**Hand-over after the visit: conveyorised automatic cutter for stacked cloth**

The buyer makes spreading tables and equips garment factories. Their customers still cut by hand, and cutting is now the bottleneck. He wants a machine to sell with his tables, 120 a year.

What it must do:
- Cut any outline within 2,000 x 2,000 mm, in stacks up to 80 mm thick when pressed and 130 kg in weight.
- Keep top and bottom ply within 1 mm. Parts down to 120 mm square must not shift.
- Make locating holes through the stack, all of one size between 5 and 8 mm.
- Travel at 1.5 m/s or more.
- Bring in the next 2 m of cloth within 15 s. Pickers need at least 1.6 m of surface to clear while cutting goes on.

Where it stands:
- The spreading tables are 800 mm high. Ours must match, with 15 mm of adjustment either way for bad floors.
- Floor space is 5.7 x 3.5 m, with 2.9 m of headroom. Many cutting rooms are upstairs, so 4 tonnes at most.
- Supply is 380 V three-phase, 30 kW at most, and air at 0.6 MPa. Both come from overhead.
- Two shifts a day, in air full of lint. Operators must be able to clear the lint without tools, and keep the cutting edge sharp without taking it out.

Safety and noise:
- Electrical equipment to IEC 60204-1, with emergency stops for the operator, at the infeed and where parts are picked. All travel must stop within 120 mm.
- No more than 80 dB(A) at the operator's place.

Price: he needs a works cost of about 55,000 euros. He won't pay for special tooling unless the yearly quantity carries it.

## Design

## What the stack asks for

A knife needs an estimated 100 N to push through a full stack. A part 120 mm square must resist that by friction. At 20 kPa of suction under a film it is pressed down with 20,000 x 0.0144 = 288 N, which holds 115 N at a friction of 0.4. So 20 kPa sizes the turbine and the tub. Clamps would stand in the cutting path.

To free the bottom ply, the knife's point must pass below the bed surface on every stroke. The bed has to let it through, let air through, and still carry the stack.

## Choosing the layout

| Choice | Options | Decision |
|---|---|---|
| Bed | felt-covered belt; bristles on slats | Bristles. The point works 3 to 23 mm below the surface and would slit a belt |
| Gantry drive | one side; both sides | Both. One side pushing 2,500 N at 1.15 m from the middle would put 5.7 kN sideways on each of four blocks, set 250 mm apart in pairs |
| Beam | steel tube 150 x 90 x 5, 45 kg; aluminium extrusion, 32 kg | Extrusion. Its die forms the ribs under rails and rack, and 120 beams are 300 m a year |
| Blade support | above only; also in the presser foot | Both, see below |
| Knife lift | servo and screw; air cylinder | Cylinder. Only three heights are needed, and it costs less |

The stack comes in over an entry plate. It is cut on the bristle bed and slides over a comb onto a separate belt, where it is picked while the next is cut. The belt's rollers stand 1,778 mm apart. The machine's last 670 mm overhang, to leave room for the pickers' feet.

## Keeping a thin blade upright

The blade is 2.4 x 8.5 mm. Its second moment sideways is 8.5 x 2.4³ / 12 = 9.8 mm⁴. Held only by the upper rollers, 221 mm above the bed, and by its holder at 282 mm, it would bend 221² x 282 / (90² x 221) = 7.7 times as far as with a further guide at 90 mm. So a second guide turns in the presser foot, with its side rollers 10 mm above the foot's underside. Even then 4 N of side force at the bed bends the blade by 4 x 90² x 221 / (3 x 210,000 x 9.8) = 1.2 mm. A strain gauge on the upper guide reads that force, so that the steering can correct.

The crank gives a 20 mm stroke at 6,000 rpm. What slides weighs about 180 g, so the pin sees 0.18 x 0.01 x 628² x 1.125 = 800 N. Slider, rod and swivel are therefore 7075 aluminium.

An abrasive belt slides in on an air cylinder to sharpen the raised blade. The lift's middle stop, 33 mm down, and the stroke let its 60 mm width reach 113 mm of edge. A hollow punch beside the knife, 8 mm outside with a 6 mm cutting edge, makes the holes.

## Does each axis have enough?

Full speed is 1.67 m/s. The moving masses are estimates: 122 kg for gantry and head, 43 kg for the head alone. Stopping within 120 mm takes 11.6 m/s².

| Axis | Needs | Has |
|---|---|---|
| Gantry, two 750 W servos, 5:1 | 1,410 N | 2,500 N peak |
| Head, 400 W servo, 5:1 | 500 N | 660 N peak |
| Knife lift, 32 mm cylinder | under 150 N for 15 kg | 804 mm² x 0.6 MPa = 480 N |
| Knife crank, 1.5 kW servo | 100 N over 40 mm a turn: 0.64 N m | 2.3 N m |
| Steering, 100 W servo, 4:1 | 90° in 0.1 s: an estimated 0.0019 kg m² x 628 rad/s² = 1.2 N m | 1.2 N m, 3.6 N m peak |
| Presser foot, 20 mm cylinder | two springs of 57 N and 30 N of weight: 144 N | 155 N; thin, to be tested with seal friction; if it sticks, the bore must grow |
| Bristle conveyor, 1.5 kW, 150:1 | about 940 N m | 1,000 N m |
| Unloading belt, 750 W, 40:1 | 150 kg at 0.3 friction: 18 N m | 120 N m |

The bristle conveyor decides how the suction is run. At 20 kPa the slats would drag far too hard on their wear strips. So the inverter drops to 8 kPa while the bed moves: 44 kN of suction and 4 kN of weight, at 0.15 friction and 131 mm radius.

The gantry runs on one size 25 rail a side, with two blocks each. The head has two size 20 rails. As it passes mid-span the beam sags about 0.4 mm. That only lowers a point which is already below the cloth.

## A tub that holds 20 kPa

Four bearers of 200 x 80 x 8 mm tube carry the bed, 600 mm apart. The outer two take most, 800 mm of the bed's length or 16 N/mm over 2,120 mm, which gives 45 MPa and about 1 mm of sag. Three runners on them reach from shaft to shaft, so no slat under suction hangs on its chains alone. The 8 mm floor is pulled upward, and stitch welds hold it to the cross tubes.

## Materials and processes for 120 a year

The price rules out castings. Nearly everything is cut from stock; the special tools are extrusion dies, forming moulds and simple cutting dies.

| Pieces | Material | Process |
|---|---|---|
| Tub, cheeks, brackets | S235 plate | laser, welded |
| Cross tubes, bearers, girders, sills | S235 tube | sawn, drilled, welded |
| Panels, skirts, doors | DC01, 1.5 mm | laser, brake, powder coat |
| Beam, 60 slats | 6063-T6 | extruded, drilled |
| Head plates, crank housing | 6061-T6 | milled |
| Slider, swivel | 7075-T6 | turned, milled |
| Foot bowl | stainless 304 | turned, polished |
| Pods, hood; visor | ABS; PC | thermoformed with draft, trimmed |
| Belt-rail noses | PA12 | powder printed |

Bought: servos, gearboxes, rails, racks, chains, bristle blocks, cylinders, turbine, filter cartridge, blade and electrics.

A weldment this long isn't accurate as welded. The rail and rack seats are skimmed and drilled afterwards. Shims of 2 mm nominal between the beam's ends and the end plates take up the gauge, and others set the mesh of the gantry's pinions. The 40 screws of each head rail have only 0.5 mm of clearance over 2,340 mm, so the beam's holes are spotted through the rail.

## Leads, lint and stops

One energy chain lies in a trough inside the near cover, the other in a tray behind the beam. Roll-up bands close the slots that the gantry's end plates run in. A mast brings mains and air down from overhead.

Six stop buttons act on one safety relay. The six servo and two conveyor drives brake at peak current, and the contactors open 0.5 s later. The turbine's wheel runs down inside its housing.

## Building it and looking after it

Weld, machine and paint the frame. Fit the turbine and belt rollers, then shafts, chains, slats and bristles. Rails, end plates, side panels, top covers and beam follow. The head is built on a bench and bolted on, and gets its sharpener, hood and blade there. Then belt rails, desk, electrics, doors and mast go on.

The filter cartridge comes out behind an end panel, and both are held by thumb screws. Bristle blocks snap out singly. The blade draws out upward once the visor is off.

## Against the brief

The model that follows has neither the hand-opened far door, nor a guard switch at either lint hatch's door, nor a higher isolator, nor any longer travel for the punch. Release waits for both doors, the isolator's height, and for the buyer's answer on the holes, which could change the machine's size.

| Target | Verdict |
|---|---|
| 2,000 x 2,000 mm | met; the knife travels it all |
| 80 mm, 130 kg | met; sized for 90 mm and 150 kg |
| Plies within 1 mm | to be tested; rests on the gauge and steering, as 4 N uncorrected gives 1.2 mm. That correction is still to be worked out |
| Small parts stay put | to be tested; 115 N against 100 N |
| Locating holes | missed at two edges: 6 mm holes, but none in the last 128 mm on the far side or 50 mm at the discharge. The buyer is to be asked whether his customers' cutting plans can keep holes out of these strips; if not, the head must travel 128 mm further and the gantry 50 mm, and the machine grows by about as much |
| 1.5 m/s | met, 1.67 |
| Next 2 m in 15 s | to be tested; 13 s at 155 mm/s, with thin torque margin; if it stalls, suction must drop below 8 kPa |
| 1.6 m to pick from | met, 1.78 m |
| 800 ± 15 mm | met by the screw feet, which allow 38 mm either way |
| 5.7 x 3.5 x 2.9 m | met: 5.14 x 3.12 x 2.58 m |
| 4 t | met by estimate, 3.3 t |
| 380 V, 30 kW; air at 0.6 MPa | cylinders sized for 0.6 MPa; power not shown: 24.6 kW of motors and 24 V supply, 29 kW at a guessed 85 % efficiency but 30 kW at 82 %. The units' real losses must be added up; short peaks to be tested |
| Lint and edge | edge met by the built-in sharpener; lint missed in part: filter and near lint hatch need no tools, but the far hatch lies behind a screwed door. That door must open by hand, with a guard switch on the safety relay that stops the drive chains behind it and keeps them still while it is off. The door before the near hatch needs such a switch too, as a hand in that hatch reaches the slats where they turn. Clearing either side then halts the cutter. The far door's catches and both switches' places and wiring are still to be worked out |
| Two shifts a day | not shown; the life of crank bearings and slider bush at 6,000 rpm must be calculated |
| IEC 60204-1 | missed at the isolator: its handle is 560 mm up, the standard asks for 600 mm. It must rise to 615 mm, to allow for 15 mm of levelling. The rest to be tested; stops at all three places |
| Stop within 120 mm | to be tested; 68 mm gantry, 90 mm head, before reaction time. That leaves the head 18 ms for relay and drive; if they need more, full speed must come down toward 1.5 m/s |
| 80 dB(A) | to be tested; silencer fitted |
| 55,000 euros | not costed; stock tube, laser-cut sheet and air cylinders serve it. Parts, and each machine's share of dies and moulds, must be priced before release |

One more weak spot. At full speed neither gantry nor head can be sure to stop between its end switch and its shock absorbers. At worst the head brings 60 J to one rated at 136 J, and the gantry 85 J to each of two. Motors still pushing over the 25 mm stroke make that 77 J and 116 J, within the rating.

design.py (build123d, millimetres) builds the pieces and their assembly, and ends with product, the parts list, where each made piece names the folder of its shop programs. Its other words: bodies: what moves as one, the first standing still; joins: how the copies of a body hold; joints: a tree, each at 0 in the pose drawn; stops: copies that meet at the end of a range; loops: pins that close a linkage; couples: gears, screws, belts and cables; followers: pushed along until they touch; springs: their two ends; cables: drawn only; order: each copy with the way it comes from, and how far; show: about six seconds of the product at work; slings: cloth or cord fast to two bodies; bends: pressed aside as the other moves; yearly: how many are made in a year; spec: the ratings, loads, sizes and flows of such a product; drives: what moves each axis; tools: tool points with their payload. Part 1 of 9:

FILE: design.py
"""Conveyorised high-ply fabric cutter with a 2000 x 2000 window: gantry, steered reciprocating knife, bristle bed and unloading belt."""
import math
from functools import cache

from build123d import *


# ---------------------------------------------------------------- Sizes
# Machine: x = 0 at the infeed end, y = 0 on the centre line, z = 0 on the floor. A size named _Y is a distance from the centre line.
BED_Z = 800
BED_END, BASE_END, NOSE_END = 3000, 4400, 5070
PANEL_Y, SKIRT_Y, BASE_Y, BELT_RAIL_Y = 1280, 1265, 1250, 1220
SKIN = 1.5
LEDGE_Z = 695
WINDOW = 2000
SIDES = (-1, 1)
PITCH = {3: 0.5, 4: 0.7, 5: 0.8, 6: 1, 8: 1.25, 10: 1.5, 12: 1.75, 14: 2, 20: 2.5}
CLEARANCE = {3: 3.4, 4: 4.5, 5: 5.5, 6: 6.6, 8: 9, 10: 11, 12: 13.5, 14: 16}
CAP_HEAD = {3: 5.5, 4: 7, 5: 8.5, 6: 10, 8: 13, 10: 16, 12: 18, 14: 21}
BUTTON_HEAD = {3: 5.7, 4: 7.6, 5: 9.5, 6: 10.5, 8: 14}
KEY_SIZE = {3: 2.5, 4: 3, 5: 4, 6: 5, 8: 6, 10: 8, 12: 10, 14: 12}
WHITE, GREY, DARK, FRAME_GREY = "#ececec paint", "#707172 paint", "#4a4b4d paint", "#55585c paint"

# Welded frame and vacuum tub for 20 kPa; the floor is stitch-welded to the cross tubes
FRAME_Z, CROSS_TUBE = 150, 100
TUB_Z = FRAME_Z + CROSS_TUBE
FRAME_Y, SILL = 1246, 40
SILL_Y, SILL_TOP = FRAME_Y - SILL / 2, TUB_Z + SILL
BAR_TOP = LEDGE_Z - SKIN
CROSS_XS, END_TUBE_X, FRAME_END = (58, 830, 1570, 2310, 3090, 3950), 4325, 4375
FOOT_XS, FOOT_Y, FOOT_PAD = (58, 1570, 3090, 3950), 740, 20
TUB_Y, PLATE, WALL, TUB_END = 1060, 10, 8, 3138
BED_PLATE = 6
TUB_OUT, TOP_Z, WALL_TOP = TUB_Y + PLATE, BED_Z - 2, BED_Z - BED_PLATE - 20
GIRDER_Y, GIRDER_Z = 1190, 718
BEARER_XS, BEARER_ZS, BEARER_WALL, RUNNER_YS = (700, 1300, 1900, 2500), (470, 670), 8, (-490, 0, 490)
CHEEK_Y = 1010
CHEEK_OUT = CHEEK_Y + PLATE
UPRIGHT_XS, POST_XS = (3070, 3950, 4355), (100, 700, 1400, 1600, 2150, 2730)
# Gantry travel
GANTRY_X, GANTRY_MID = 1610, BED_END / 2
X_RAIL_Y, X_RAIL_Z, X_RAIL_LENGTH = GIRDER_Y + PLATE, 755, 2560
END_PLATE_Y, END_PLATE, END_PLATE_HALF = X_RAIL_Y + 40, 15, 170
RACK_MODULE, PINION_TEETH, X_RACK_LENGTH, Y_RACK_LENGTH, RACK_BACK_Y = 2, 27, 2280, 2200, 1130
RACK_Z = GIRDER_Z - PLATE
SWITCH_TRIP, X_RUN_OUT, Y_RUN_OUT = 15, 70, 20
BUFFER_D, BUFFER_BODY, BUFFER_STROKE, BUFFER_LENGTH, BUFFER_NUT, BUFFER_Y = 25, 106, 25, 33, 8, 1245
BUFFER_REACH = WINDOW / 2 + X_RUN_OUT + END_PLATE_HALF + BUFFER_LENGTH
STOP_REACH, SEAT_HALF, SHIM = BUFFER_REACH + 17, 1320, 2
BEAM_END = END_PLATE_Y - SHIM
SWITCH_X, SWITCH_Z = 60, 721
# The cables lie in a channel in the end plate's outer face, clear of the side panels' flanges and posts
CABLE_CHANNEL, CABLE_CHANNEL_OUTLINE = 5, [(-46, -145), (-33, -121, 30), (32, -70), (-36, -56), (-112, -115)]
# The slot that each end plate's neck runs in is closed by two bands of cross-stiff belting. They lie on tracks and roll into cases at the ends of the bed
NECK_HALF, SLOT_YS, COVER_BAND, COVER_CASE, COVER_NOSE, DRAW_BAR, TRACK_LENGTH = 100, (END_PLATE_Y - 6, PANEL_Y - 17), (27, 1), 40, 15, 12, 1440
COVER_DRUM, COVER_DRUM_TOP = 74, -11  # the housing of the drum and the wound band, under the tracks
SLOT_Y, SLOT_HALF = sum(SLOT_YS) / 2, BED_END / 2 - WALL - COVER_CASE
# Energy chains: width, height, side wall and radius. Each is fixed at the middle of its travel
X_CHAIN, X_CHAIN_Y, X_CHAIN_END, Y_CHAIN, Y_CHAIN_X, Y_CHAIN_END, CHAIN_BRACKET = (94, 33, 7, 75), 1125, -230, (62, 28, 5, 63), -122, 80, 30
TROUGH_SHEET, TRAY_Z, CHAIN_ARM = 2, 122, 4
X_CHAIN_TOP = TUB_Z + TROUGH_SHEET + X_CHAIN[1] + 2 * X_CHAIN[3]
# Bristle conveyor
LINK, SPROCKET_TEETH, RUN_SLATS = 100, 8, 26
IDLER_X = 300
DRIVE_X = IDLER_X + RUN_SLATS * LINK
BRISTLE, BRISTLE_LINES, BLOCK_BASE, SLAT_HEIGHT, LUG_HEIGHT = 41, 16, 6, 23, 20
SLAT_Z = BED_Z - BRISTLE - BLOCK_BASE - SLAT_HEIGHT
SPROCKET_R = LINK / 2 / math.sin(math.pi / SPROCKET_TEETH)
SHAFT_Z, SHAFT_D = SLAT_Z - LUG_HEIGHT - SPROCKET_R, 50
BED_HALF, CHAIN_Y, LUG_Y, CHAIN_ROLLER = 1050, 998, 962, 25
TAKE_UP, BIG_CHAIN_Y = 10, 1145
STRIP_HALF, STRIP_NOSE, STRIP_EASE, TRACK_RAMP = RUN_SLATS * LINK / 2, 2, (10, 1), 30  # runners and strips reach from shaft to shaft, and carry every slat that is under suction
CONVEYOR_MOTOR, CONVEYOR_TEETH, MOTOR_SLIDE = (3344, 420), (15, 30), 4  # centres of a 60-link chain; the gear motor slides either way to set it
# Unloading belt
ROLLER_D, BELT, BELT_HALF, NOSE_AXLE = 80, 3, 1000, (24.96, 2116)
ROLLER_Z, FIRST_ROLLER_X, NOSE_ROLLER_X = BED_Z - BELT - ROLLER_D / 2, 3230, 5008
DECK, TUBE_HALF, GUIDE_STRIP, BELT_TAKE_UP = 4, 988, (6, 3), 29  # a strip under each edge of the belt runs beside the rollers' tubes and keeps it in track
BELT_RAIL_Z, NOSE_X = 697, 4890
DECK_BEARER_XS, BRACKET_XS = (3450, 4150, 4820), (3800, 4300, NOSE_X - 5)
BELT_MOTOR, SMALL_CHAIN_Y = (3586, 562), 1075  # centres of an 80-link chain
# Vacuum
TURBINE_Y, TURBINE_Z, EXHAUST_X, EXHAUST_Z, EXHAUST_D = 150, 450, 3818, 590, 108
FILTER_Y, FILTER_END, FILTER_CASE, FILTER_MOUTH, GASKET = -680, 4300, 290, 200, 2  # the filter is drawn out behind the nearest end panel
SUCTION_X, SUCTION_D, HOSE_X, MAST_ARM_Z = 3290, 159, 3380, 330
TROUGH_X, CLEANER_X, CLEANER_Z, BLOW_INLET = 3035, 2995, 288, (-300, 325)
HATCH_X, HATCH_Z, HATCH = 3050, 345, (90, 80)  # behind a door at each end of the cleaner's trough
# Things that stand on the belt rails, and the film stand
FILM_POST_X, FILM_POST_Y, DESK_X, DESK_Y, PAD = 3322, 1100, 3700, 1130, 12
STAND_XS = (-62, -2)

# Ribs of the slats with the lips that the bristle blocks snap under; keys to DIN 6885
LIP_X, LIP_Z, CLAW, BARB = 26, 11, 1.4, 0.5
RIB_XS, SPROCKET_HUB, KEY_WIDTH, KEY_HEIGHT, KEY_LENGTH, KEY_DEPTH = (-36, 36), 60, 14, 9, 56, 5.5
DRIVE_SHAFT_YS, IDLER_SHAFT_HALF, BIG_HUB = (-1135, 1242), 1135, 100
KEYWAYS = [(23 - CHAIN_Y, KEY_LENGTH), (CHAIN_Y - 23, KEY_LENGTH), (BIG_CHAIN_Y + BIG_HUB / 2 - 8, BIG_HUB)]
ROLLER_KEY, ROLLER_KEY_Z = (8, 7, 28, 4), 84  # width, height, length, depth of the keyway
COMB_TIP, COMB_KNEE, COMB_ROOT, COMB_TAIL, COMB_DIP, ENTRY_END = DRIVE_X - 1, DRIVE_X + 40, DRIVE_X + 65, FIRST_ROLLER_X - 28, 17, IDLER_X - 8
SILENCER_Y, SILENCER_D, SILENCER_ZS, BAND_ZS, STACK_TOP = 1410, 235, (860, 1798), (1736, 1798), 1858
MAST, MAST_TOP, ARM_Z, ARM_LENGTH, BAND_SLEEVE = 70, 2202, 2575, 345, 60.5
MAST_Y = SILENCER_Y + SILENCER_D / 2 + 6 + MAST / 2

# Gantry: x from the beam's middle, z from the bed.
BEAM_HALF, BEAM_ZS = 75, (110, 200)
X_BLOCK_XS, BRACKET_ZS = (-125, 125), (-133, -118)
Y_RAIL_LENGTH, TOP_RAIL_X, FRONT_RAIL_Z, Y_RACK_X, Y_PINION_Y = 2400, -40, 155, -5, 105
PINION_R = RACK_MODULE * PINION_TEETH / 2
GEARBOX_RATIO = 5
KNIFE_X, KNIFE_Y = 285, -50
# Rail and block to the sizes of the HG series: rail width, rail height, block width, block length, height of the pair, hole grid across and along, screw
GUIDES = {25: (23, 22, 48, 84, 40, 35, 35, 6), 20: (20, 17.5, 44, 77.5, 30, 32, 36, 5), 15: (15, 15, 34, 61.4, 28, 26, 26, 4)}
# Servo: flange, length, pilot, shaft, shaft length, bolt circle, screw
SERVOS = {100: (40, 95, 30, 8, 25, 46, 4), 400: (60, 115, 50, 14, 30, 70, 5), 750: (80, 135, 70, 19, 35, 90, 6), 1500: (80, 170, 70, 19, 35, 90, 6)}
# Gearbox, by its servo's watts: flange, hole grid, body, length, shaft
GEARBOXES = {750: (100, 86, 80, 95, 20), 400: (80, 66, 60, 80, 16)}

# Head: x and y from the knife's axis
HEAD_HALF = 150
BACK_X = BEAM_HALF + GUIDES[20][4] - KNIFE_X
BACK_FRONT = BACK_X + 20
TOP_PLATE_ZS, TOP_PLATE_BACK, BASE_ZS = (BEAM_ZS[1] + GUIDES[20][4], BEAM_ZS[1] + GUIDES[20][4] + 15), -347, (240, 260)
DOWEL_SLOT = (8, 6.04)  # length and width, for the base plate's second dowel
LIFT, LIFT_RAIL_Y, LIFT_RAIL_Z, LIFT_BLOCK_ZS, LIFT_ZS = 150, 72, 495, (510, 630), (475, 662)
LIFT_MIDDLE, LIFT_BARREL_LENGTH = 33, LIFT + 95  # at the middle stop the tip stays 4 above a lay of 90
LIFT_X = BACK_FRONT + GUIDES[15][4]
LIFT_FRONT = LIFT_X + 12
LIFT_CYLINDER = (-133, 125)
STROKE, ROD_LENGTH, WRIST_Z, WRIST_D, CRANK_BORE, REAMED_UNDER = 20, 80, 570, 6, 31.98, 0.03
CRANK_Z = WRIST_Z + ROD_LENGTH - STROKE / 2
KNIFE_MOTOR_Z, PULLEY_TEETH, BELT_PITCH, PULLEY_X = CRANK_Z - 98.7, (40, 20), 5, -109  # centres of a 350-5M belt
HOUSING_FRONT, HOUSING_TOP, CHANNEL_X, GUIDE_ZS, SLIDER_D = -22, CRANK_Z + 26, -92, (492, 532), 20
CRANK_SEAT, CRANK_WEB, CRANK_END, POCKET_DEPTH = CHANNEL_X + 3, (HOUSING_FRONT + 2, -5.2), PULLEY_X - 9, 55
SWIVEL_Z, SWIVEL_PIN_Z, BLADE_TIP, BLADE_LENGTH, BLADE_XS, BLADE = 457, 483, 147, 305, (-1.5, 7), 2.4
SWIVEL_BEARING, SWIVEL_RIB, SWIVEL_D = (6, 17, 6), 3, 21  # 706: bore, diameter, width
STEM_WASHER = (3.2, 9, 0.8)  # ISO 7093
SWIVEL_TOP = SWIVEL_Z + 2 * SWIVEL_BEARING[2] + SWIVEL_RIB
BLADE_BEVEL, BLADE_OUTLINE = 17, [(BLADE_XS[0], 0), (BLADE_XS[1], 8), (BLADE_XS[1], BLADE_LENGTH), (BLADE_XS[0], BLADE_LENGTH)]
BLADE_TILT = 7  # as it is changed
GEAR_TEETH, GEAR_ZS, STEER_SEAT, HOME = (112, 28), (228, 238), 247, (0, -48)
STEER_MOTOR_X, STEER_MOTOR_Z = sum(GEAR_TEETH) / 2, 248
FOOT_Z, FOOT_TRAVEL, YOKE_ZS = 75, 95, (87, 92)
FOOT_RODS, FOOT_ROD_D, FOOT_CYLINDER = [(30, -70), (30, 70)], 16, (62, 48)
FOOT_BUSH = (28, 70, 48, 34, 6)  # LMH 16 LUU: diameter, length, and the flange's diameter, width and thickness
BUSH_Z = BASE_ZS[1] + FOOT_BUSH[4] - FOOT_BUSH[1]
# The upper guide hangs on the steering sleeve. The lower guide turns in the foot and comes down with it; a rod steers it from the upper guide.
ROLLER_PLAY, SIDE_ROLLER, BACK_ROLLER, ROLLER_WIDTH, ROLLER_SLOT = 0.03, 10, 13, 4.6, 5
SIDE_ROLLER_X, SIDE_ROLLER_Y, BACK_ROLLER_X = 4.9, (BLADE + SIDE_ROLLER) / 2 + ROLLER_PLAY, BLADE_XS[1] + BACK_ROLLER / 2 + ROLLER_PLAY
UPPER_ROLLER_Z, SIDE_ROLLER_Z, BACK_ROLLER_Z = 221.5, FOOT_Z + 10, FOOT_Z + 15
FOOT_BEARING, FOOT_SEAT, CARRIER_ZS = (50, 65, 7), FOOT_Z + 5, (FOOT_Z + 18, FOOT_Z + 25)  # 6810
STEER_ROD_X, STEER_ROD_D, STEER_ROD_TOP, EYE_ZS, GUIDE_DOWEL_X = 34, 8, FOOT_Z + 144, (123, 143), 21
SLIDE, SLIDE_X, SLIDE_LENGTH = 100, -121, 286
WHEEL_D, WHEEL_CORE, ABRASIVE, ARM_ZS, GRINDER_SLANT, GRINDER_CENTRES = 24, 18, 1, (210, 214), 143, 75.3
WHEEL_ZS, ABRASIVE_ZS, OVERTRAVEL = (145, 209), (BLADE_TIP, BLADE_TIP + 60), 2
# The blade is turned by its bevel angle and the slide runs 2 past it: the arm gives way and its spring presses the belt on with 4 N.
# 2.5 of wear moves the bevel by 0.7. With the stroke and the lift's middle stop, the belt grinds the edge from the point to 113 above it.
WHEEL = (0.5, SLIDE - OVERTRAVEL + WHEEL_D / 2 + ABRASIVE - BLADE_XS[0] * math.sin(math.radians(BLADE_BEVEL)))
GRINDER = (WHEEL[0] + GRINDER_CENTRES * math.cos(math.radians(GRINDER_SLANT)), WHEEL[1] + GRINDER_CENTRES * math.sin(math.radians(GRINDER_SLANT)))
TABLE_Y = SLIDE_LENGTH - HEAD_HALF
PIVOT, PIVOT_SHOULDER, PIVOT_BLOCK, SWING, SWING_GAP = (SLIDE_X, TABLE_Y + 22), 20, ((-158, -93), (TABLE_Y, TABLE_Y + 32), (215, 231)), 1.7, 1.1
PRESS_X, PRESS_Z, PRESS_YS = -149.5, 224, (TABLE_Y + 20, TABLE_Y + 38)  # the arm's spring
PUNCH, PUNCH_TIP, PUNCH_PILOT = (-50, -128), 95, SERVOS[100][2]
PUNCH_ARM_Z, PUNCH_SEAT, PUNCH_BEARING, COUPLING_ZS = BASE_ZS[1] + SLIDE_LENGTH, 503, (12, 28, 8), (511, 542)  # 6001
TOP_WAY, BASE_WAYS, GAUGE_WAY = (-215, -20), [(-8, -105), (-8, 112)], (0, 19)  # holes for cables
BOARD_PLUGS = {"supply": (-24, 32), "sharpener": (2, 32), "valves": (26, 32), "gauge": (28, -33), "left": (-30, -33), "right": (-17, -33), "foot": (-4, -33), "reeds": (9, -33), "slides": (27, -3), "fan": (14, -1)}
BOARD_AT, BOARD_SIZE, BOARD_HOLES = (-246, -100), (100, 80), [(x, y) for x in (-45, 45) for y in (-35, 35)]

# Covers
PANEL_Z, SKIRT_Z, DOOR_TOP, SEAM = SILL_TOP + SKIN, FRAME_Z - SKIN, 702, 2
FOLD = 2 * SKIN
TOP_COVER_SLOT = 8  # its length, under the screw's head
FLANGE_Y = SILL_Y - 10
GRIP_Z, HANDLE_XS, LATCH_XS = 660, (3063, 3386), (3543, 3798)
SLOT_ZS, SLOT_XS, SLOT = [278 + 54 * k for k in range(6)], (3962, 4252), 22
VENT_Z, VENT_PITCH, VENT_HOLE, VENT_GRID = 280, 20, 11, (25, 7)
BUTTON_XS, BUTTON_Y = (4805, 4857, 4910, 4962), 1170
# Desk and monitor
DESK_XS, DESK_YS, DESK_Z, TRAY_XS = (3345, 3865), (-1490, -1110), 900, (3425, 3828)
DESK_UNDER = DESK_Z - 6
DESK_BUTTON_XS, DESK_BUTTON_Y = (3425, 3470, 3515, 3775, 3805, 3835), -1190
MONITOR_AT, MONITOR_TILT, MONITOR_SIZE = (3695, -1150, 1060), 9.5, (400, 245)
# Film stand and posts
STAND_Y, STAND_BENDS, ROLL_BAR_Z, LOW_BAR_Z, BAR_STUB = 1262, (860, 1025), 1345, 1183, 20
FILM_POST_TOP, CROSSBAR_Z = 1255, 1068

# Pod, from the gantry's middle and the bed
POD_HALF, POD_CONSOLE_HALF, POD_BACK_Y, POD_TOP, POD_FOOT = 180, 152, 1235, 278, -138
POD_SLOPE, POD_NOTCH = ((-1357, 262), (-1485, 52)), [(-1330, POD_FOOT), (-1286, 5)]
POD_SHEET, POD_WALL, FORM_DRAFT = 7, 2.9, 3
SCREEN_AT, SCREEN_SIZE, SCREEN_DEPTH, POD_BUTTON_X, POD_BUTTON_YS = (14, -112), (166, 134), 32, -104, (-84, -146)
# Hood, from the knife and the bed
HOOD_BACK, HOOD_FRONT, HOOD_HALF, HOOD_FOOT, HOOD_TOP = -335, 130, 173, 262, 735
HOOD_SEAM = [(-110, HOOD_FOOT), (-186, 588), (-112, 706)]
HOOD_CROWN_X, HOOD_CROWN_ALONG, HOOD_CROWN_ACROSS = -105, 290, 480
HOOD_SHEET, VISOR_SHEET, HOOD_WALL, HOOD_RECESS, HOOD_BAR, HOOD_GAP = 7, 8, 3, 4, 20, 0.6
HOOD_SCREW_XS = {-1: (-280, -130), 1: (-92, -55)}
HEAD_FAN, HEAD_FAN_Z, HEAD_FAN_GRID, FAN_FILTER = (80, 25), 520, 71.5, 8
CROWN_SCREW_ANGLES, TONGUE, TONGUE_SPACER = (4.5, 7.8), (35, 12, 3), 2.5  # from the top of the crown: forward, and to each side
HOOD_RUN_OUT, HOOD_WIDEST_X, HOOD_DRAFT = {-1: 30, 1: 100}, -148, 1.5
HOOD_FIELDS = {-1: [(-400, 300), (-152, 300), (-200, 505), (-250, 530), (-400, 560)], 1: [(-150, 570), (-85, 380), (-25, 300), (100, 300), (100, 570)]}

# Cabinet behind the near doors. Width, height and depth of each unit.
INVERTER, SERVO_DRIVE, DC_DRIVE, LINE_FILTER, COMPUTER, FAN = (190, 300, 190), (52, 150, 165), (58, 150, 130), (80, 280, 110), (150, 140, 90), (120, 120, 38)
DRIVE_ROW_Z, DIN_Z, DIN_XS = 545, 375, (3400, 3890)
DIN_WIDTHS = {"Breaker": 72, "Contactor": 55, "Drive breaker": 72, "Drive contactor": 45, "Power supply": 40, "Safety relay": 23, "Controller": 95, "Terminals": 70}

# ---------------------------------------------------------------- Features that the pieces share
X, Y, Z = Vector(1, 0, 0), Vector(0, 1, 0), Vector(0, 0, 1)
ADD, CUT, COMMON = Mode.ADD, Mode.SUBTRACT, Mode.INTERSECT
MACHINE = Location()
HALF_TURN = Rot(0, 0, 180)


def facing(at, way, x_dir=None):
    """A place at a point, with its z along way."""
    way = Vector(way).normalized()
    return Location(Plane(origin=Vector(at), x_dir=x_dir or (X if abs(way.X) < 0.9 else Y).cross(way).cross(-way), z_dir=way))


def both(half):
    return -half, half


def about(middle, size):
    return middle - size / 2, middle + size / 2


def row(middle, pitch, count):
    return [middle + (k - (count - 1) / 2) * pitch for k in range(count)]


def ring(d, count, start=0):
    return [(d / 2 * math.cos(a), d / 2 * math.sin(a)) for a in (math.radians(start + 360 * k / count) for k in range(count))]


def rectangle(us, vs, r=0):
    (u0, u1), (v0, v1) = sorted(us), sorted(vs)
    return [(u0, v0, r), (u1, v0, r), (u1, v1, r), (u0, v1, r)]


def mirrored(half):
    """An outline that is symmetric about u = 0, from its right half."""
    return half + [(-u, *rest) for u, *rest in reversed(half)]


def outline(corners):
    """The face within corners (u, v) or (u, v, radius)."""
    points, bends = [Vector(c[0], c[1]) for c in corners], []
    for k, corner in enumerate(corners):
        p, r = points[k], corner[2] if len(corner) > 2 else 0
        a, b = (points[k - 1] - p).normalized(), (points[(k + 1) % len(points)] - p).normalized()
        half = math.radians(a.get_angle(b)) / 2
        bends.append([p + a * (r / math.tan(half)), p + (a + b).normalized() * (r / math.sin(half) - r), p + b * (r / math.tan(half))] if r else [p])
    edges = []
    for bend, after in zip(bends, bends[1:] + bends[:1]):
        if len(bend) == 3:
            edges.append(Edge.make_three_point_arc(*bend))
        if (after[0] - bend[-1]).length > 1e-5:
            edges.append(Edge.make_line(bend[-1], after[0]))
    return Face(Wire(edges))


def slab(view, span, corners, mode=ADD):
    """Extrudes an outline (or a face) drawn in the view "xy", "xz" or "yz" over a span of the third axis."""
    plane, way = {"xy": (Plane.XY, Z), "xz": (Plane.XZ, Y), "yz": (Plane.YZ, X)}[view]
    low, high = sorted(span)
    face = outline(corners) if isinstance(corners, list) else corners
    extrude(Pos(way * low) * (plane * face), amount=high - low, dir=way, mode=mode)


def block(xs, ys, zs, mode=ADD, r=0):
    slab("xy", zs, rectangle(xs, ys, r), mode)


def rod(at, way, d, length, mode=ADD):
    """Cylinders, or round holes, from a point or from each of a list of points."""
    with Locations(*[facing(p, way) for p in (at if isinstance(at, list) else [at])]):
        Cylinder(d / 2, length, align=(Align.CENTER, Align.CENTER, Align.MIN), mode=mode)


def turned(profile, at=(0, 0, 0), way=Z, mode=ADD):
    """Revolves a profile of (diameter, height) or (diameter, height, radius) about way."""
    face = Plane.XZ * outline([(d / 2, *rest) for d, *rest in profile])
    revolve(facing(at, way) * face, Axis(at, way), mode=mode)


def bored(at, way, d, depth):
    """A blind hole that ends in the drill's point."""
    turned([(0, 0), (d, 0), (d, depth), (0, depth + 0.3 * d)], at, way, CUT)


def sleeve(bore, d, zs, edge=0, mode=ADD):
    """A ring about z with chamfered edges."""
    z0, z1 = zs
    inside = [(bore + 2 * edge, z1), (bore, z1 - edge), (bore, z0 + edge), (bore + 2 * edge, z0)] if bore and edge else [(bore, z1), (bore, z0)]
    turned(([(d - 2 * edge, z0), (d, z0 + edge), (d, z1 - edge), (d - 2 * edge, z1)] if edge else [(d, z0), (d, z1)]) + inside, mode=mode)


def folded(view, span, line, t, r=None):
    """Sheet of thickness t that lies to the left of a line and is bent at its corners with the inside radius r."""
    r, points, near, far = r or t, [Vector(*p) for p in line], [], []
    ways = [(b - a).normalized() for a, b in zip(points, points[1:])]
    for p, a, b in zip(points, ways[:1] + ways, ways + ways[-1:]):
        q, turn = p + Z.cross(a + b) * (t / (1 + a.dot(b))), a.cross(b).Z
        radii = (0, 0) if abs(turn) < 1e-9 else (r + t, r) if turn > 0 else (r, r + t)
        near.append((p.X, p.Y, radii[0]))
        far.append((q.X, q.Y, radii[1]))
    slab(view, span, near + far[::-1])


def box_tube(view, span, us, vs, wall):
    """Cold-formed hollow section."""
    inner = [(min(s) + wall, max(s) - wall) for s in (us, vs)]
    slab(view, span, rectangle(us, vs, 1.5 * wall))
    slab(view, span, rectangle(*inner, 0.5 * wall), CUT)


def teeth(module, count, backlash=0.1):
    """Involute teeth of 20 degrees, one of them centred on +x."""
    pitch, angle = module * count / 2, math.radians(20)
    base, tip, root = pitch * math.cos(angle), pitch + module, pitch - 1.25 * module
    involute = lambda r: math.tan(a := math.acos(min(base / r, 1))) - a
    half = lambda r: (math.pi * module / 2 - backlash) / (2 * pitch) + involute(pitch) - involute(r)
    at = lambda r, a: Vector(r * math.cos(a), r * math.sin(a))
    foot, edges = max(base, root), []
    for k in range(count):
        a, step = 2 * math.pi * k / count, 2 * math.pi / count
        for side in SIDES:
            edges.append(Edge.make_three_point_arc(*(at(r, a + side * half(r)) for r in (foot, pitch, tip))))
            if foot > root:
                edges.append(Edge.make_line(at(root, a + side * half(foot)), at(foot, a + side * half(foot))))
        edges.append(Edge.make_line(at(tip, a - half(tip)), at(tip, a + half(tip))))
        edges.append(Edge.make_line(at(root, a + half(foot)), at(root, a + step - half(foot))))
    return Face(Wire(edges))


def wrap(a, b, ra, rb):
    """The face inside a band that runs round two wheels."""
    a, b = Vector(*a), Vector(*b)
    way = (b - a).normalized()
    lean = (ra - rb) / (b - a).length
    left, right = (way * lean + Z.cross(way) * (side * math.sqrt(1 - lean ** 2)) for side in (1, -1))
    return Face(Wire([Edge.make_three_point_arc(a + left * ra, a - way * ra, a + right * ra), Edge.make_line(a + right * ra, b + right * rb),
                      Edge.make_three_point_arc(b + right * rb, b + way * rb, b + left * rb), Edge.make_line(b + left * rb, a + left * ra)]))


class Screws:
    """Like screws: their size, the grip that they clamp, the seats of their heads and the way that they point."""

    def __init__(self, d, length, grip, seats, way, kind="ISO4762"):
        self.d, self.length, self.grip, self.kind = d, length, grip, kind
        self.standard = f"{kind} M{d}x{length}"
        self.places = [facing(seat, -Vector(way(seat) if callable(way) else way)) for seat in seats]

    def on(self, places):
        """The same screws on each of several places."""
        others = Screws(self.d, self.length, self.grip, [], Z, self.kind)
        others.places = [place * own for place in (places if isinstance(places, list) else [places]) for own in self.places]
        return others

    def part(self):
        return make_screw(self.kind, self.d, self.length)

    def depth(self):
        """How far below the seat the tap goes."""
        return self.length + math.ceil(2 * PITCH[self.d])

    def threads(self, place=MACHINE, first=None, through=None):
        """The tapped holes of a bought piece that stands at place."""
        end = self.grip + through if through else self.depth()
        point = lambda own, z: list((place.inverse() * own * Pos(0, 0, -z)).position)
        return [{"male": False, "d": self.d, "pitch": PITCH[self.d], "from": point(own, self.grip), "to": point(own, end)} for own in self.places[:first]]


def holes(screws, profile, place):
    with BuildPart(mode=Mode.PRIVATE) as tool:
        turned([(0, -profile[0][1])] + [(d, -z) for d, z in profile] + ([(0, -profile[-1][1])] if profile[-1][0] else []))
    with Locations(*[place.inverse() * own for own in screws.places]):
        add(tool.part, mode=CUT)


def drill(screws, place=MACHINE, sunk=0):
    """Clearance holes in a piece that stands at place; sunk is how far the heads lie below its face."""
    d, head = CLEARANCE[screws.d], CAP_HEAD[screws.d] + 1
    if screws.kind == "ISO10642":
        mouth = [(2.24 * screws.d + 2 * sunk, -sunk), (d, (2.24 * screws.d - d) / 2)]
    else:
        mouth = [(head, -sunk), (head, 0), (d, 0)] if sunk else [(d, -1)]
    holes(screws, mouth + [(d, screws.grip + 0.5)], place)


def tap(screws, place=MACHINE, through=None):
    """Tapped holes: through a wall of that thickness, or blind with the drill's run-out and point."""
    d, core, end = screws.d, round(screws.d - PITCH[screws.d] + 0.01, 1), screws.depth()
    bottom = end + math.ceil(2 * PITCH[d])
    foot = [(d, screws.grip + through + 0.5)] if through else [(d, end), (core, end), (core, bottom), (0, bottom + 0.3 * core)]
    holes(screws, [(d, screws.grip - 1)] + foot, place)


def stud(d, at, way, length):
    """The male thread of a bought piece."""
    return [{"male": True, "d": d, "pitch": PITCH[d], "from": list(Vector(at)), "to": list(Vector(at) + way * length)}]


def thumb_screw(screws, grams):
    d, length = screws.d, screws.length
    return {"bought": f"knurled thumb screw DIN 653 M{d} x {length}", "finish": "zinc steel", "grams": grams, "threads": stud(d, (0, 0, 0), -Z, length)}


def neck(d, pitch):
    """The thread by which a button or switch is held in a panel."""
    return [{"male": True, "d": d, "pitch": pitch, "from": [0, 0, 0], "to": [0, 0, -16]}]


def nut_thread(d, pitch):
    return [{"male": False, "d": d, "pitch": pitch, "from": [0, 0, 0], "to": [0, 0, -4]}]


def fine_thread(male, d, pitch, length):
    return [{"male": male, "d": d, "pitch": pitch, "from": [0, 0, 0], "to": [0, 0, length]}]


def inward(seat):
    return Y if seat[1] < 0 else -Y


def near_and_far(x, y, z=0):
    """A piece on the operator's side, and the same piece turned round on the far side."""
    return [Pos(x, -y, z), Pos(x, y, z) * HALF_TURN]

# ---------------------------------------------------------------- Places and screws
CROSS_TUBES = [Pos(x, 0, FRAME_Z) for x in CROSS_XS]
FEET = [Pos(x, y, 0) for x in FOOT_XS for y in both(FOOT_Y)]
FOOT_PADS = [at * Pos(0, 0, FRAME_Z - FOOT_PAD) for at in FEET]
FOOT_NUTS = [at * Pos(0, 0, -10) for at in FOOT_PADS]
SIDE_PLATES = [Pos(0, -TUB_OUT, 0), Pos(0, TUB_Y, 0)]
FLOOR_LENGTH = TUB_END / 2 - WALL
FLOORS = [Pos(x, 0, TUB_Z) for x in row(TUB_END / 2, FLOOR_LENGTH, 2)]
WALL_BARS = [Pos(25, 0, WALL_TOP), Pos(TUB_END - 25, 0, WALL_TOP)]
BEARERS = [Pos(x, 0, 0) for x in BEARER_XS]
LOOP_X = (IDLER_X + DRIVE_X) / 2
RUNNERS = [Pos(LOOP_X, y, 0) for y in RUNNER_YS]
WEAR_STRIPS = [at * turn for at in RUNNERS for turn in (HALF_TURN, MACHINE)]
TRACKS = [Pos(LOOP_X, y, SHAFT_Z + z - CHAIN_ROLLER / 2) for z in both(SPROCKET_R) for y in both(TUB_Y - 20)]
GIRDERS = near_and_far(BED_END / 2, GIRDER_Y)
X_RAILS = near_and_far(GANTRY_MID, X_RAIL_Y, X_RAIL_Z)
X_RAIL_FACES = [at * facing((0, 0, 0), -Y) for at in X_RAILS]
X_RACKS = near_and_far(GANTRY_MID, RACK_BACK_Y, RACK_Z)
STOP_BLOCKS = [rail * Pos(side * (STOP_REACH + 10), 0, 0) for rail in X_RAILS for side in SIDES]
SILLS = [Pos(0, y, TUB_Z) for y in both(SILL_Y)]
UPRIGHTS = [Pos(x, y, TUB_Z) for y in both(SILL_Y - SILL) for x in UPRIGHT_XS]
PANEL_POSTS = [near_and_far(x, 0)[k] for k in (0, 1) for x in POST_XS]
BULKHEADS = near_and_far(WALL / 2, 0)
END_CAPS = near_and_far(BED_END - WALL / 2, 0)
DECK_BEARERS = [Pos(x, 0, BED_Z - BELT - DECK) for x in DECK_BEARER_XS]
RAIL_BRACKETS = [near_and_far(x, CHEEK_OUT)[k] for k in (0, 1) for x in BRACKET_XS[:2]]
NOSE_BRACKETS = near_and_far(BRACKET_XS[2], CHEEK_OUT)
POST_PADS = near_and_far(FILM_POST_X, CHEEK_OUT, TOP_Z)
X_RAIL_SCREWS = Screws(6, 20, 13, [(x, 0, 13) for x in row(0, 60, 43)], -Z)
RAIL_DOWELS = [facing((x, PLATE, -GUIDES[25][0] / 2 - 4), -Y) for x in row(0, 480, 6)]
X_RACK_SCREWS = Screws(6, 20, 13, [(x, -8, -13) for x in row(0, 125, 18)], Z)
X_FLAGS = Screws(10, 12, 2, [(x, -2, SWITCH_Z - X_RAIL_Z) for x in both(WINDOW / 2 + SWITCH_TRIP + SWITCH_X)], Y)
TOP_COVER_SCREWS = Screws(5, 8, 2, [(x, GIRDER_Y - 1130, BED_Z) for x in row(0, 560, 6)], -Z, "ISO7380")
PLATE_SCREWS = Screws(8, 20, BED_PLATE, [(0, y, BED_Z - WALL_TOP) for y in row(0, 190, 11)], -Z, "ISO10642")
STRIP_SCREWS = Screws(5, 16, 9, [(side * x, 0, SLAT_Z - 1) for side in SIDES for x in row(615, 370, 4)], -Z, "ISO10642")
BEARING_SCREWS = Screws(14, 25, 16, [(x, y, 16) for x in both(55.5) for y in both(55.5)], -Z)
DRIVE_BEARINGS = [facing((DRIVE_X, side * TUB_OUT, SHAFT_Z), Y * side) for side in SIDES]
TAKE_UPS = [facing((IDLER_X, side * TUB_OUT, SHAFT_Z), Y * side) for side in SIDES]
TAKE_UP_SCREWS = Screws(10, 20, TAKE_UP, [(x, y, TAKE_UP) for x in both(40) for y in both(92)], -Z)
JACK_LUGS = [at * Pos(125, 0, 0) for at in TAKE_UPS]  # toward the drive shaft, so that the screws push the shafts apart
JACK_SCREWS = Screws(8, 50, 10, [(20, 0, 7)], -X, "ISO4026")
STAND_SCREWS = Screws(10, 20, PLATE, [(sum(STAND_XS) / 2, y, z) for y in both(TUB_OUT + PLATE) for z in (690, 760)], inward)
BAY_ZS = (SILL_TOP + 8, BAR_TOP - SILL - 6)
BAY_XS = ((3160, 3920), (3980, 4320))
BAY_SCREWS = [Screws(6, 12, 3, [(x, -CHEEK_OUT - 3, z) for x in (xs[0] + 12, xs[1] - 12) for z in (BAY_ZS[0] + 20, BAY_ZS[1] - 20)], Y) for xs in BAY_XS]
ROLLER_BEARINGS = [facing((FIRST_ROLLER_X, side * CHEEK_OUT, ROLLER_Z), Y * side) for side in SIDES]
ROLLER_BEARING_SCREWS = Screws(14, 25, 11, [(x, 0, 11) for x in both(49.5)], -Z)
CONVEYOR_GEARMOTOR = facing((CONVEYOR_MOTOR[0], CHEEK_Y, CONVEYOR_MOTOR[1]), Y)
BELT_GEARMOTOR = facing((BELT_MOTOR[0], CHEEK_Y, BELT_MOTOR[1]), Y)
CONVEYOR_MOTOR_SCREWS = Screws(12, 40, 15, [(x, y, -15) for x, y in ring(215, 4, 45)], Z)
CONVEYOR_MOTOR_NUTS = [CONVEYOR_GEARMOTOR * Pos(at.position.X, at.position.Y, PLATE) for at in CONVEYOR_MOTOR_SCREWS.places]
BELT_MOTOR_SCREWS = Screws(10, 20, 10, [(x, y, -10) for x, y in ring(165, 4, 45)], Z)
SKIRT_XS = ((0, 1500), (1500, 3000), (3000, 3465), (3465, 3950))
PANEL_SCREWS = Screws(5, 10, 2 * SKIN, [(x, y, SILL_TOP + 2 * SKIN) for y in both(SILL_Y) for xs in SKIRT_XS[:2] for x in row(sum(xs) / 2, 450, 3)], -Z)
DOOR_PEGS = Screws(5, 8, SKIN, [(x, y, SILL_TOP + SKIN) for y in both(SILL_Y) for xs in SKIRT_XS[2:] for x in row(sum(xs) / 2, 280, 2)], -Z)
END_PANEL_YS = row(0, 680, 3)
END_PANEL_SCREWS = Screws(5, 8, SKIN, [(FRAME_END - 20, y, FRAME_Z - SKIN) for mid in END_PANEL_YS for y in row(mid, 500, 2)], Z, "DIN653")
CORNER_SCREWS = Screws(5, 8, SKIN, [(x, y, z) for y in both(1230) for x, z in ((4030, LEDGE_Z), (4290, LEDGE_Z), (END_TUBE_X, FRAME_Z - SKIN))], lambda p: -Z if p[2] > TUB_Z else Z, "ISO7380")
CATCH_XS, CATCH_Z = (3150, 3300, 3650, 3890), BAR_TOP - SILL / 2
CATCHES = [facing((x, -FRAME_Y, CATCH_Z), -Y) for x in CATCH_XS]
PANEL_CATCHES = [facing((FRAME_END, at.position.Y, CATCH_Z), X) for at in END_PANEL_SCREWS.places]
CATCH_SCREWS = Screws(4, 10, 4, [(x, 0, 4) for x in both(18)], -Z)
FAR_COVER_SCREWS = Screws(5, 40, PANEL_Y - FRAME_Y, [(x, PANEL_Y, CATCH_Z) for x in (3110, 3400, 3580, 3880)], -Y, "ISO7380")
RAIL_COVER_SCREWS = Screws(6, 16, 2, [(x, y, BELT_RAIL_Z) for y in both(1185) for x in BRACKET_XS], Z, "ISO7380")
NOSE_SCREWS = Screws(5, 20, PLATE, [(NOSE_X - PLATE, y * side, 735) for side in SIDES for y in (1085, 1180)], X)
FILM_POST_SCREWS = Screws(6, 30, PAD + 2, [(FILM_POST_X + x, y + v, TOP_Z - PAD) for y in both(FILM_POST_Y) for x, v in ring(48, 4, 45)], Z)
DESK_SCREWS = Screws(8, 30, PAD + 2, [(DESK_X + x, -DESK_Y + y, TOP_Z - PAD) for x, y in ring(56, 4, 45)], Z)
BLOW_VALVE, DUMP_VALVE = (facing((x, CHEEK_OUT, 480), Y) for x in (3940, 3880))
BLOW_VALVE_SCREWS = Screws(5, 35, 22, [(x, 0, 22) for x in both(19)], -Z)
MAST_SCREWS = Screws(8, 30, 19, [(EXHAUST_X + x, y, MAST_ARM_Z - 15) for x in both(18) for y in (1060, 1170)], Z)
TURBINE_MOUNTS = [Pos(x, TURBINE_Y + y, TUB_Z + PLATE) for x in (4030, 4240) for y in both(165)]
FILTER_SCREWS = Screws(8, 20, WALL + GASKET, [(FILTER_END + GASKET + WALL, FILTER_Y + y, TURBINE_Z + z) for y, z in ring(340, 4)], -X, "DIN653")
HATCHES = [facing((HATCH_X, side * TUB_OUT, HATCH_Z), Y * side) for side in SIDES]
HATCH_SCREWS = Screws(5, 16, GASKET + 4, [(x, 0, GASKET + 4) for x in both(HATCH[0] / 2 + 13)], -Z, "DIN653")


def chain_pins():
    """The pins of one conveyor chain, about the middle of its loop, in the way that it runs."""
    half, step = RUN_SLATS * LINK / 2, 2 * math.pi / SPROCKET_TEETH
    run = [(k * LINK - half, SPROCKET_R) for k in range(RUN_SLATS)]
    run += [(half + SPROCKET_R * math.sin(k * step), SPROCKET_R * math.cos(k * step)) for k in range(SPROCKET_TEETH // 2)]
    return [Vector(side * x, 0, side * z) for side in (1, -1) for x, z in run]


PINS = chain_pins()
LOOP = Pos(LOOP_X, 0, SHAFT_Z)
LINKS = [facing((a + b) / 2, (b - a).cross(Y), (b - a).normalized()) for a, b in zip(PINS, PINS[1:] + PINS[:1])]
SLATS = [LOOP * link * Pos(0, 0, LUG_HEIGHT) for link in LINKS]
CHAINS = [LOOP, LOOP * HALF_TURN]
SLAT_SCREWS = Screws(6, 16, 4, [(0, y, -4) for y in both(LUG_Y)], Z)
DRIVE_SHAFT, IDLER_SHAFT = Pos(DRIVE_X, 0, SHAFT_Z), Pos(IDLER_X, 0, SHAFT_Z)
SPROCKETS = [shaft * facing((0, side * CHAIN_Y, 0), Y * side, Z) for shaft in (DRIVE_SHAFT, IDLER_SHAFT) for side in SIDES]
BIG_SPROCKET = DRIVE_SHAFT * facing((0, BIG_CHAIN_Y, 0), -Y, Z)
SHAFT_KEYS = [at * Pos(0, 0, -23) for at in SPROCKETS]
HUB_SCREWS = Screws(8, 12, 0, [(SHAFT_D / 2 - KEY_DEPTH + KEY_HEIGHT + 12, 0, -35), (0, SHAFT_D / 2 + 12, -35)], lambda p: -X if p[0] else -Y, "ISO4026")
RING_SCREW, SMALL_RING_SCREW = Screws(8, 6, 0, [(SHAFT_D / 2 + 6, 0, 47.5)], -X, "ISO4026"), Screws(5, 5, 0, [(17.49, 0, 31.5)], -X, "ISO4026")
IDLER_BEARINGS = [at * Pos(0, 0, TAKE_UP) for at in TAKE_UPS]
SHAFT_SEALS = [at * Pos(0, 0, -8) for at in DRIVE_BEARINGS + IDLER_BEARINGS]
CONVEYOR_PINION = CONVEYOR_GEARMOTOR * Pos(0, 0, BIG_CHAIN_Y - CHEEK_Y) * Rot(180, 0, 0)
EDGE_SEALS = [Pos(0, y, 0) for y in (-TUB_Y, BED_HALF)]
FIRST_ROLLER, NOSE_ROLLER = Pos(FIRST_ROLLER_X, 0, ROLLER_Z), Pos(NOSE_ROLLER_X, 0, ROLLER_Z)
ROLLER_HALF = BELT_HALF + 3
ROLLER_NECK = TUBE_HALF - ROLLER_HALF
ROLLER_ENDS = [facing((0, side * ROLLER_HALF, 0), Y * side, Z) for side in SIDES]
JOURNALS, ROLLER_CAPS = [FIRST_ROLLER * end for end in ROLLER_ENDS], [NOSE_ROLLER * end for end in ROLLER_ENDS]
NOSE_BEARINGS = [at * Pos(0, 0, -12) for at in ROLLER_CAPS]
NOSE_SPACERS = ROLLER_CAPS
BELT_SPROCKETS = [FIRST_ROLLER * facing((0, SMALL_CHAIN_Y, 0), -Y, Z), BELT_GEARMOTOR * Pos(0, 0, SMALL_CHAIN_Y - CHEEK_Y) * Rot(180, 0, 0)]
SMALL_HUB_SCREWS = Screws(6, 8, 0, [(23.5, 0, -14)], -X, "ISO4026")
PINION_HUB_SCREW = Screws(8, 12, 0, [(35, 0, -25)], -X, "ISO4026")
TENSION_SCREWS = Screws(10, 160, NOSE_X + 160 - NOSE_ROLLER_X - 12.5, [(NOSE_X + 160, y, ROLLER_Z) for y in both(1040)], -X, "ISO4017")
TURBINE = Pos(EXHAUST_X, TURBINE_Y, TURBINE_Z)
TURBINE_SCREWS = Screws(10, 25, 15, [(0, 0, 45)], -Z)
FILTER_LID, SUCTION = facing((FILTER_END + GASKET, FILTER_Y, TURBINE_Z), X), facing((HOSE_X, TURBINE_Y, TURBINE_Z), X)
CARTRIDGE_SCREWS = Screws(6, 16, WALL, [(x, y, WALL) for x, y in ring(210, 3, 90)], -Z)
STACK = Pos(EXHAUST_X, SILENCER_Y, 0)
SILENCER_DISCS = [STACK * Pos(0, 0, z) for z in (SILENCER_ZS[0], SILENCER_ZS[1] - 3)]
BAND_SCREWS = Screws(6, 70, BAND_SLEEVE + 4, [(EXHAUST_X, MAST_Y - MAST / 2 + 4 + BAND_SLEEVE, z) for z in row(sum(BAND_ZS) / 2, 32, 2)], -Y)
MAST_WAYS = [facing((EXHAUST_X - MAST / 2, y, MAST_ARM_Z + z), -X) for y, z in ((1115, 35), (1195, 42))]  # mains, air
MAINS_CLAMP = Pos(EXHAUST_X + 18, MAST_Y + 5, MAST_TOP - 40)
MAINS_CLAMP_SCREW = Screws(6, 16, 4, [(0, MAST / 2 - 5, 0)], -Y, "ISO7380")


def block_screws(size, length, grip):
    """The four screws that hold a plate on a guide block; the rail runs along x and stands on z = 0."""
    height, across, along, d = GUIDES[size][4:]
    return Screws(d, length, grip, [(x, y, height + grip) for x in both(along / 2) for y in both(across / 2)], -Z)


def servo_screws(watts, length):
    """A servo's flange is on z = 0 and its shaft points to +z."""
    return Screws(SERVOS[watts][6], length, 8, [(x, y, -8) for x, y in ring(SERVOS[watts][5], 4, 45)], Z)


def gearbox_screws(watts):
    return Screws(6, 20, 10, [(x, y, -10) for x in both(GEARBOXES[watts][1] / 2) for y in both(GEARBOXES[watts][1] / 2)], Z)


def meshed(rack, at):
    """A pinion at a place, turned so that its teeth lie in the rack's gaps. A rack has a gap at x = 0 and its teeth toward -y."""
    local = (rack.inverse() * at).position
    turn = Rot(0, 0, 90 + math.degrees(local.X / PINION_R))
    return rack * Pos(local) * turn * Rot(0 if (rack.inverse() * at).z_axis.direction.Z > 0 else 180, 0, 0)


GANTRY = Pos(GANTRY_X, 0, BED_Z)
HEAD = GANTRY * Pos(KNIFE_X, KNIFE_Y, 0)
ENDS = [GANTRY, GANTRY * HALF_TURN]
END_BLOCKS = [facing((x, -X_RAIL_Y, X_RAIL_Z - BED_Z), -Y) for x in X_BLOCK_XS]
X_BLOCKS = [end * at for end in ENDS for at in END_BLOCKS]
X_BLOCK_SCREWS = block_screws(25, 20, END_PLATE - 2)
BRACKET_SCREWS = Screws(6, 30, END_PLATE + SHIM, [(x, -END_PLATE_Y - END_PLATE, sum(BRACKET_ZS) / 2) for x in row(0, 22, 3)], Y)
BEAM_SCREWS = Screws(8, 35, END_PLATE + SHIM, [(x, -END_PLATE_Y - END_PLATE, z) for x in both(BEAM_HALF - 11) for z in (BEAM_ZS[0] + 11, BEAM_ZS[1] - 11)], Y)
DOWEL_POINTS = [(x, -END_PLATE_Y, FRONT_RAIL_Z) for x in both(BEAM_HALF - 6)]

BEAM_DOWELS = [end * facing(Vector(p) - Y * END_PLATE, Y) for end in ENDS for p in DOWEL_POINTS]
END_DRIVE = Pos(0, -RACK_BACK_Y - 18 - PINION_R, BRACKET_ZS[0])
X_GEARBOXES = [end * END_DRIVE for end in ENDS]
X_PINIONS = [meshed(rack, at) for rack, at in zip(X_RACKS, X_GEARBOXES)]
X_MOTORS = [at * Pos(0, 0, -GEARBOXES[750][3]) * turn for at, turn in zip(X_GEARBOXES, (HALF_TURN, MACHINE))]  # their sockets face away from the energy chain
X_GEARBOX_SCREWS, Y_GEARBOX_SCREWS = gearbox_screws(750), gearbox_screws(400)
X_MOTOR_SCREWS, Y_MOTOR_SCREWS = servo_screws(750, 20), servo_screws(400, 16)
X_PINION_SCREW = Screws(5, 8, 0, [(GEARBOXES[750][4] / 2 + 10.5, 0, 13)], -X, "ISO4026")
Y_PINION_SCREW = Screws(5, 8, 0, [(GEARBOXES[400][4] / 2 + 10.5, 0, 13)], -X, "ISO4026")
X_BUFFERS = [rail * facing((side * BUFFER_REACH, X_RAIL_Y - BUFFER_Y, 0), X * -side) for rail in X_RAILS for side in SIDES]
Y_BUFFER_X, Y_BUFFER_Z = BEAM_HALF + 40, 190
Y_BUFFER_REACH = WINDOW / 2 + Y_RUN_OUT + HEAD_HALF + BUFFER_LENGTH
Y_BUFFERS = [GANTRY * facing((Y_BUFFER_X, side * Y_BUFFER_REACH, Y_BUFFER_Z), Y * -side) for side in SIDES]
X_BUFFER_NUTS = [at * Pos(0, 0, BUFFER_REACH - STOP_REACH) for at in X_BUFFERS]
Y_BUFFER_NUTS = [at * Pos(0, 0, Y_BUFFER_REACH - END_PLATE_Y) for at in Y_BUFFERS]
END_SWITCHES = [facing((x, -END_PLATE_Y, SWITCH_Z - BED_Z), Y) for x in both(SWITCH_X)]
X_SWITCHES = [end * at for end in ENDS for at in END_SWITCHES]
JUNCTION = facing((110, -END_PLATE_Y - END_PLATE, 70), -Y)
JUNCTION_SCREWS = Screws(4, 12, 4, [(x, 0, 4) for x in both(36)], -Z)
SWITCH_SCREW = Screws(4, 16, 6, [(14, 0, 6)], -Z)
Y_RAILS = [GANTRY * facing((TOP_RAIL_X, 0, BEAM_ZS[1]), Z, Y), GANTRY * facing((BEAM_HALF, 0, FRONT_RAIL_Z), X, Y)]
Y_RAIL_SCREWS = Screws(5, 20, 9, [(x, 0, 9) for x in row(0, 60, 40)], -Z)
Y_RACK = GANTRY * Pos(Y_RACK_X, Y_PINION_Y, BEAM_ZS[1]) * Rot(0, 0, 90) * Rot(0, 180, 0)
Y_RACK_SCREWS = Screws(6, 25, 13, [(x, -8, -13) for x in row(0, 125, 18)], Z)
Y_FLAGS = Screws(5, 8, 0, [(BEAM_HALF - 11, y, BEAM_ZS[1]) for y in both(WINDOW / 2 + SWITCH_TRIP + SWITCH_X)], -Z, "ISO7380")
TRAY_SCREWS = Screws(5, 8, 2, [(-BEAM_HALF - 2, y, FRONT_RAIL_Z) for y in both(400)], X, "ISO7380")
TRAYS = [GANTRY * Pos(0, y, 0) for y in both(600)]
COVER_CASES = [facing((GANTRY_MID + end * (BED_END / 2 - WALL), side * SLOT_Y, TOP_Z), Z, X * -end) for side in SIDES for end in SIDES]
COVER_CASE_SCREWS = Screws(5, 10, 4, [(4, y, COVER_DRUM_TOP - COVER_DRUM - 7) for y in both(6)], -X)
DRAW_BARS = [facing((GANTRY_X + end * NECK_HALF, side * SLOT_Y, TOP_Z), Z, X * end) for side in SIDES for end in SIDES]
DRAW_BAR_SCREW = Screws(4, 20, DRAW_BAR, [(DRAW_BAR, 0, -4)], -X)
BAND_ENDS = [((case * Pos(COVER_CASE + 1, 0, 0)).position, bar.position) for case, bar in zip(COVER_CASES, DRAW_BARS)]
TRACK_XS = row(GANTRY_MID, TRACK_LENGTH + 10, 2)
INNER_TRACKS = [Pos(x, side * (SLOT_YS[0] - 1), TOP_Z - 2.5) for side in SIDES for x in TRACK_XS]
OUTER_TRACKS = [Pos(x, side * (SLOT_YS[1] - 2.5), TOP_Z - 5) * Rot(90, 0, 0) for side in SIDES for x in TRACK_XS]
# A chain's own x runs from its fixed end away from its bend. X_LOOP and Y_LOOP: where its bend and its moving end lie.
X_CHAIN_AT = Pos(GANTRY_MID + X_CHAIN_END, -X_CHAIN_Y, TUB_Z + TROUGH_SHEET)
Y_CHAIN_AT = GANTRY * facing((Y_CHAIN_X, Y_CHAIN_END, TRAY_Z), Z, -Y)
X_LOOP, Y_LOOP = (((shift - WINDOW / 2 - run_out - BUFFER_STROKE) / 2 - CHAIN_BRACKET, shift) for shift, run_out in ((GANTRY_X - GANTRY_MID, X_RUN_OUT), (-KNIFE_Y, Y_RUN_OUT)))
X_CHAIN_SCREWS = [Screws(5, 8, TROUGH_SHEET, [(-CHAIN_BRACKET / 2, y, -TROUGH_SHEET) for y in both(25)], Z, "ISO7380"),
                  Screws(5, 8, CHAIN_ARM, [(X_LOOP[1] - CHAIN_BRACKET / 2, y, X_CHAIN[1] + 2 * X_CHAIN[3] + CHAIN_ARM) for y in both(25)], -Z, "ISO7380")]
Y_CHAIN_SCREWS = [Screws(4, 6, 2, [(-CHAIN_BRACKET / 2, y, -2) for y in both(18)], Z, "ISO7380"),
                  Screws(4, 6, 3, [(Y_LOOP[1] - CHAIN_BRACKET / 2, y, 2 * Y_CHAIN[3] - 3) for y in both(18)], Z, "ISO7380")]
CHAIN_ARM_SCREWS = Screws(5, 16, CHAIN_ARM, [(-55 - CHAIN_ARM, y, sum(BRACKET_ZS) / 2) for y in about(END_DRIVE.position.Y, 40)], X)

TOP_BLOCKS = [facing((TOP_RAIL_X - KNIFE_X, y, BEAM_ZS[1]), Z, Y) for y in both(100)]
FRONT_BLOCKS = [facing((BEAM_HALF - KNIFE_X, y, FRONT_RAIL_Z), X, Y) for y in both(100)]
TOP_BLOCK_SCREWS, FRONT_BLOCK_SCREWS, LIFT_BLOCK_SCREWS = block_screws(20, 20, 15), block_screws(20, 25, 20), block_screws(15, 16, 12)
in_head = lambda places: [HEAD * at for at in places]
Y_DRIVE = facing((Y_RACK_X + 18 + PINION_R - KNIFE_X, Y_PINION_Y, TOP_PLATE_ZS[1]), -Z)
Y_PINION, Y_MOTOR = meshed(Y_RACK, HEAD * Y_DRIVE), HEAD * Y_DRIVE * Pos(0, 0, -GEARBOXES[400][3])
HEAD_SWITCHES = [facing((BEAM_HALF - 11 - KNIFE_X, y, TOP_PLATE_ZS[0]), -Z) for y in both(SWITCH_X)]
TOP_PLATE_SCREWS = Screws(6, 25, 13, [(BACK_X + 13, y, sum(TOP_PLATE_ZS) / 2) for y in (-130, -85, -30, 30, 105)], -X)
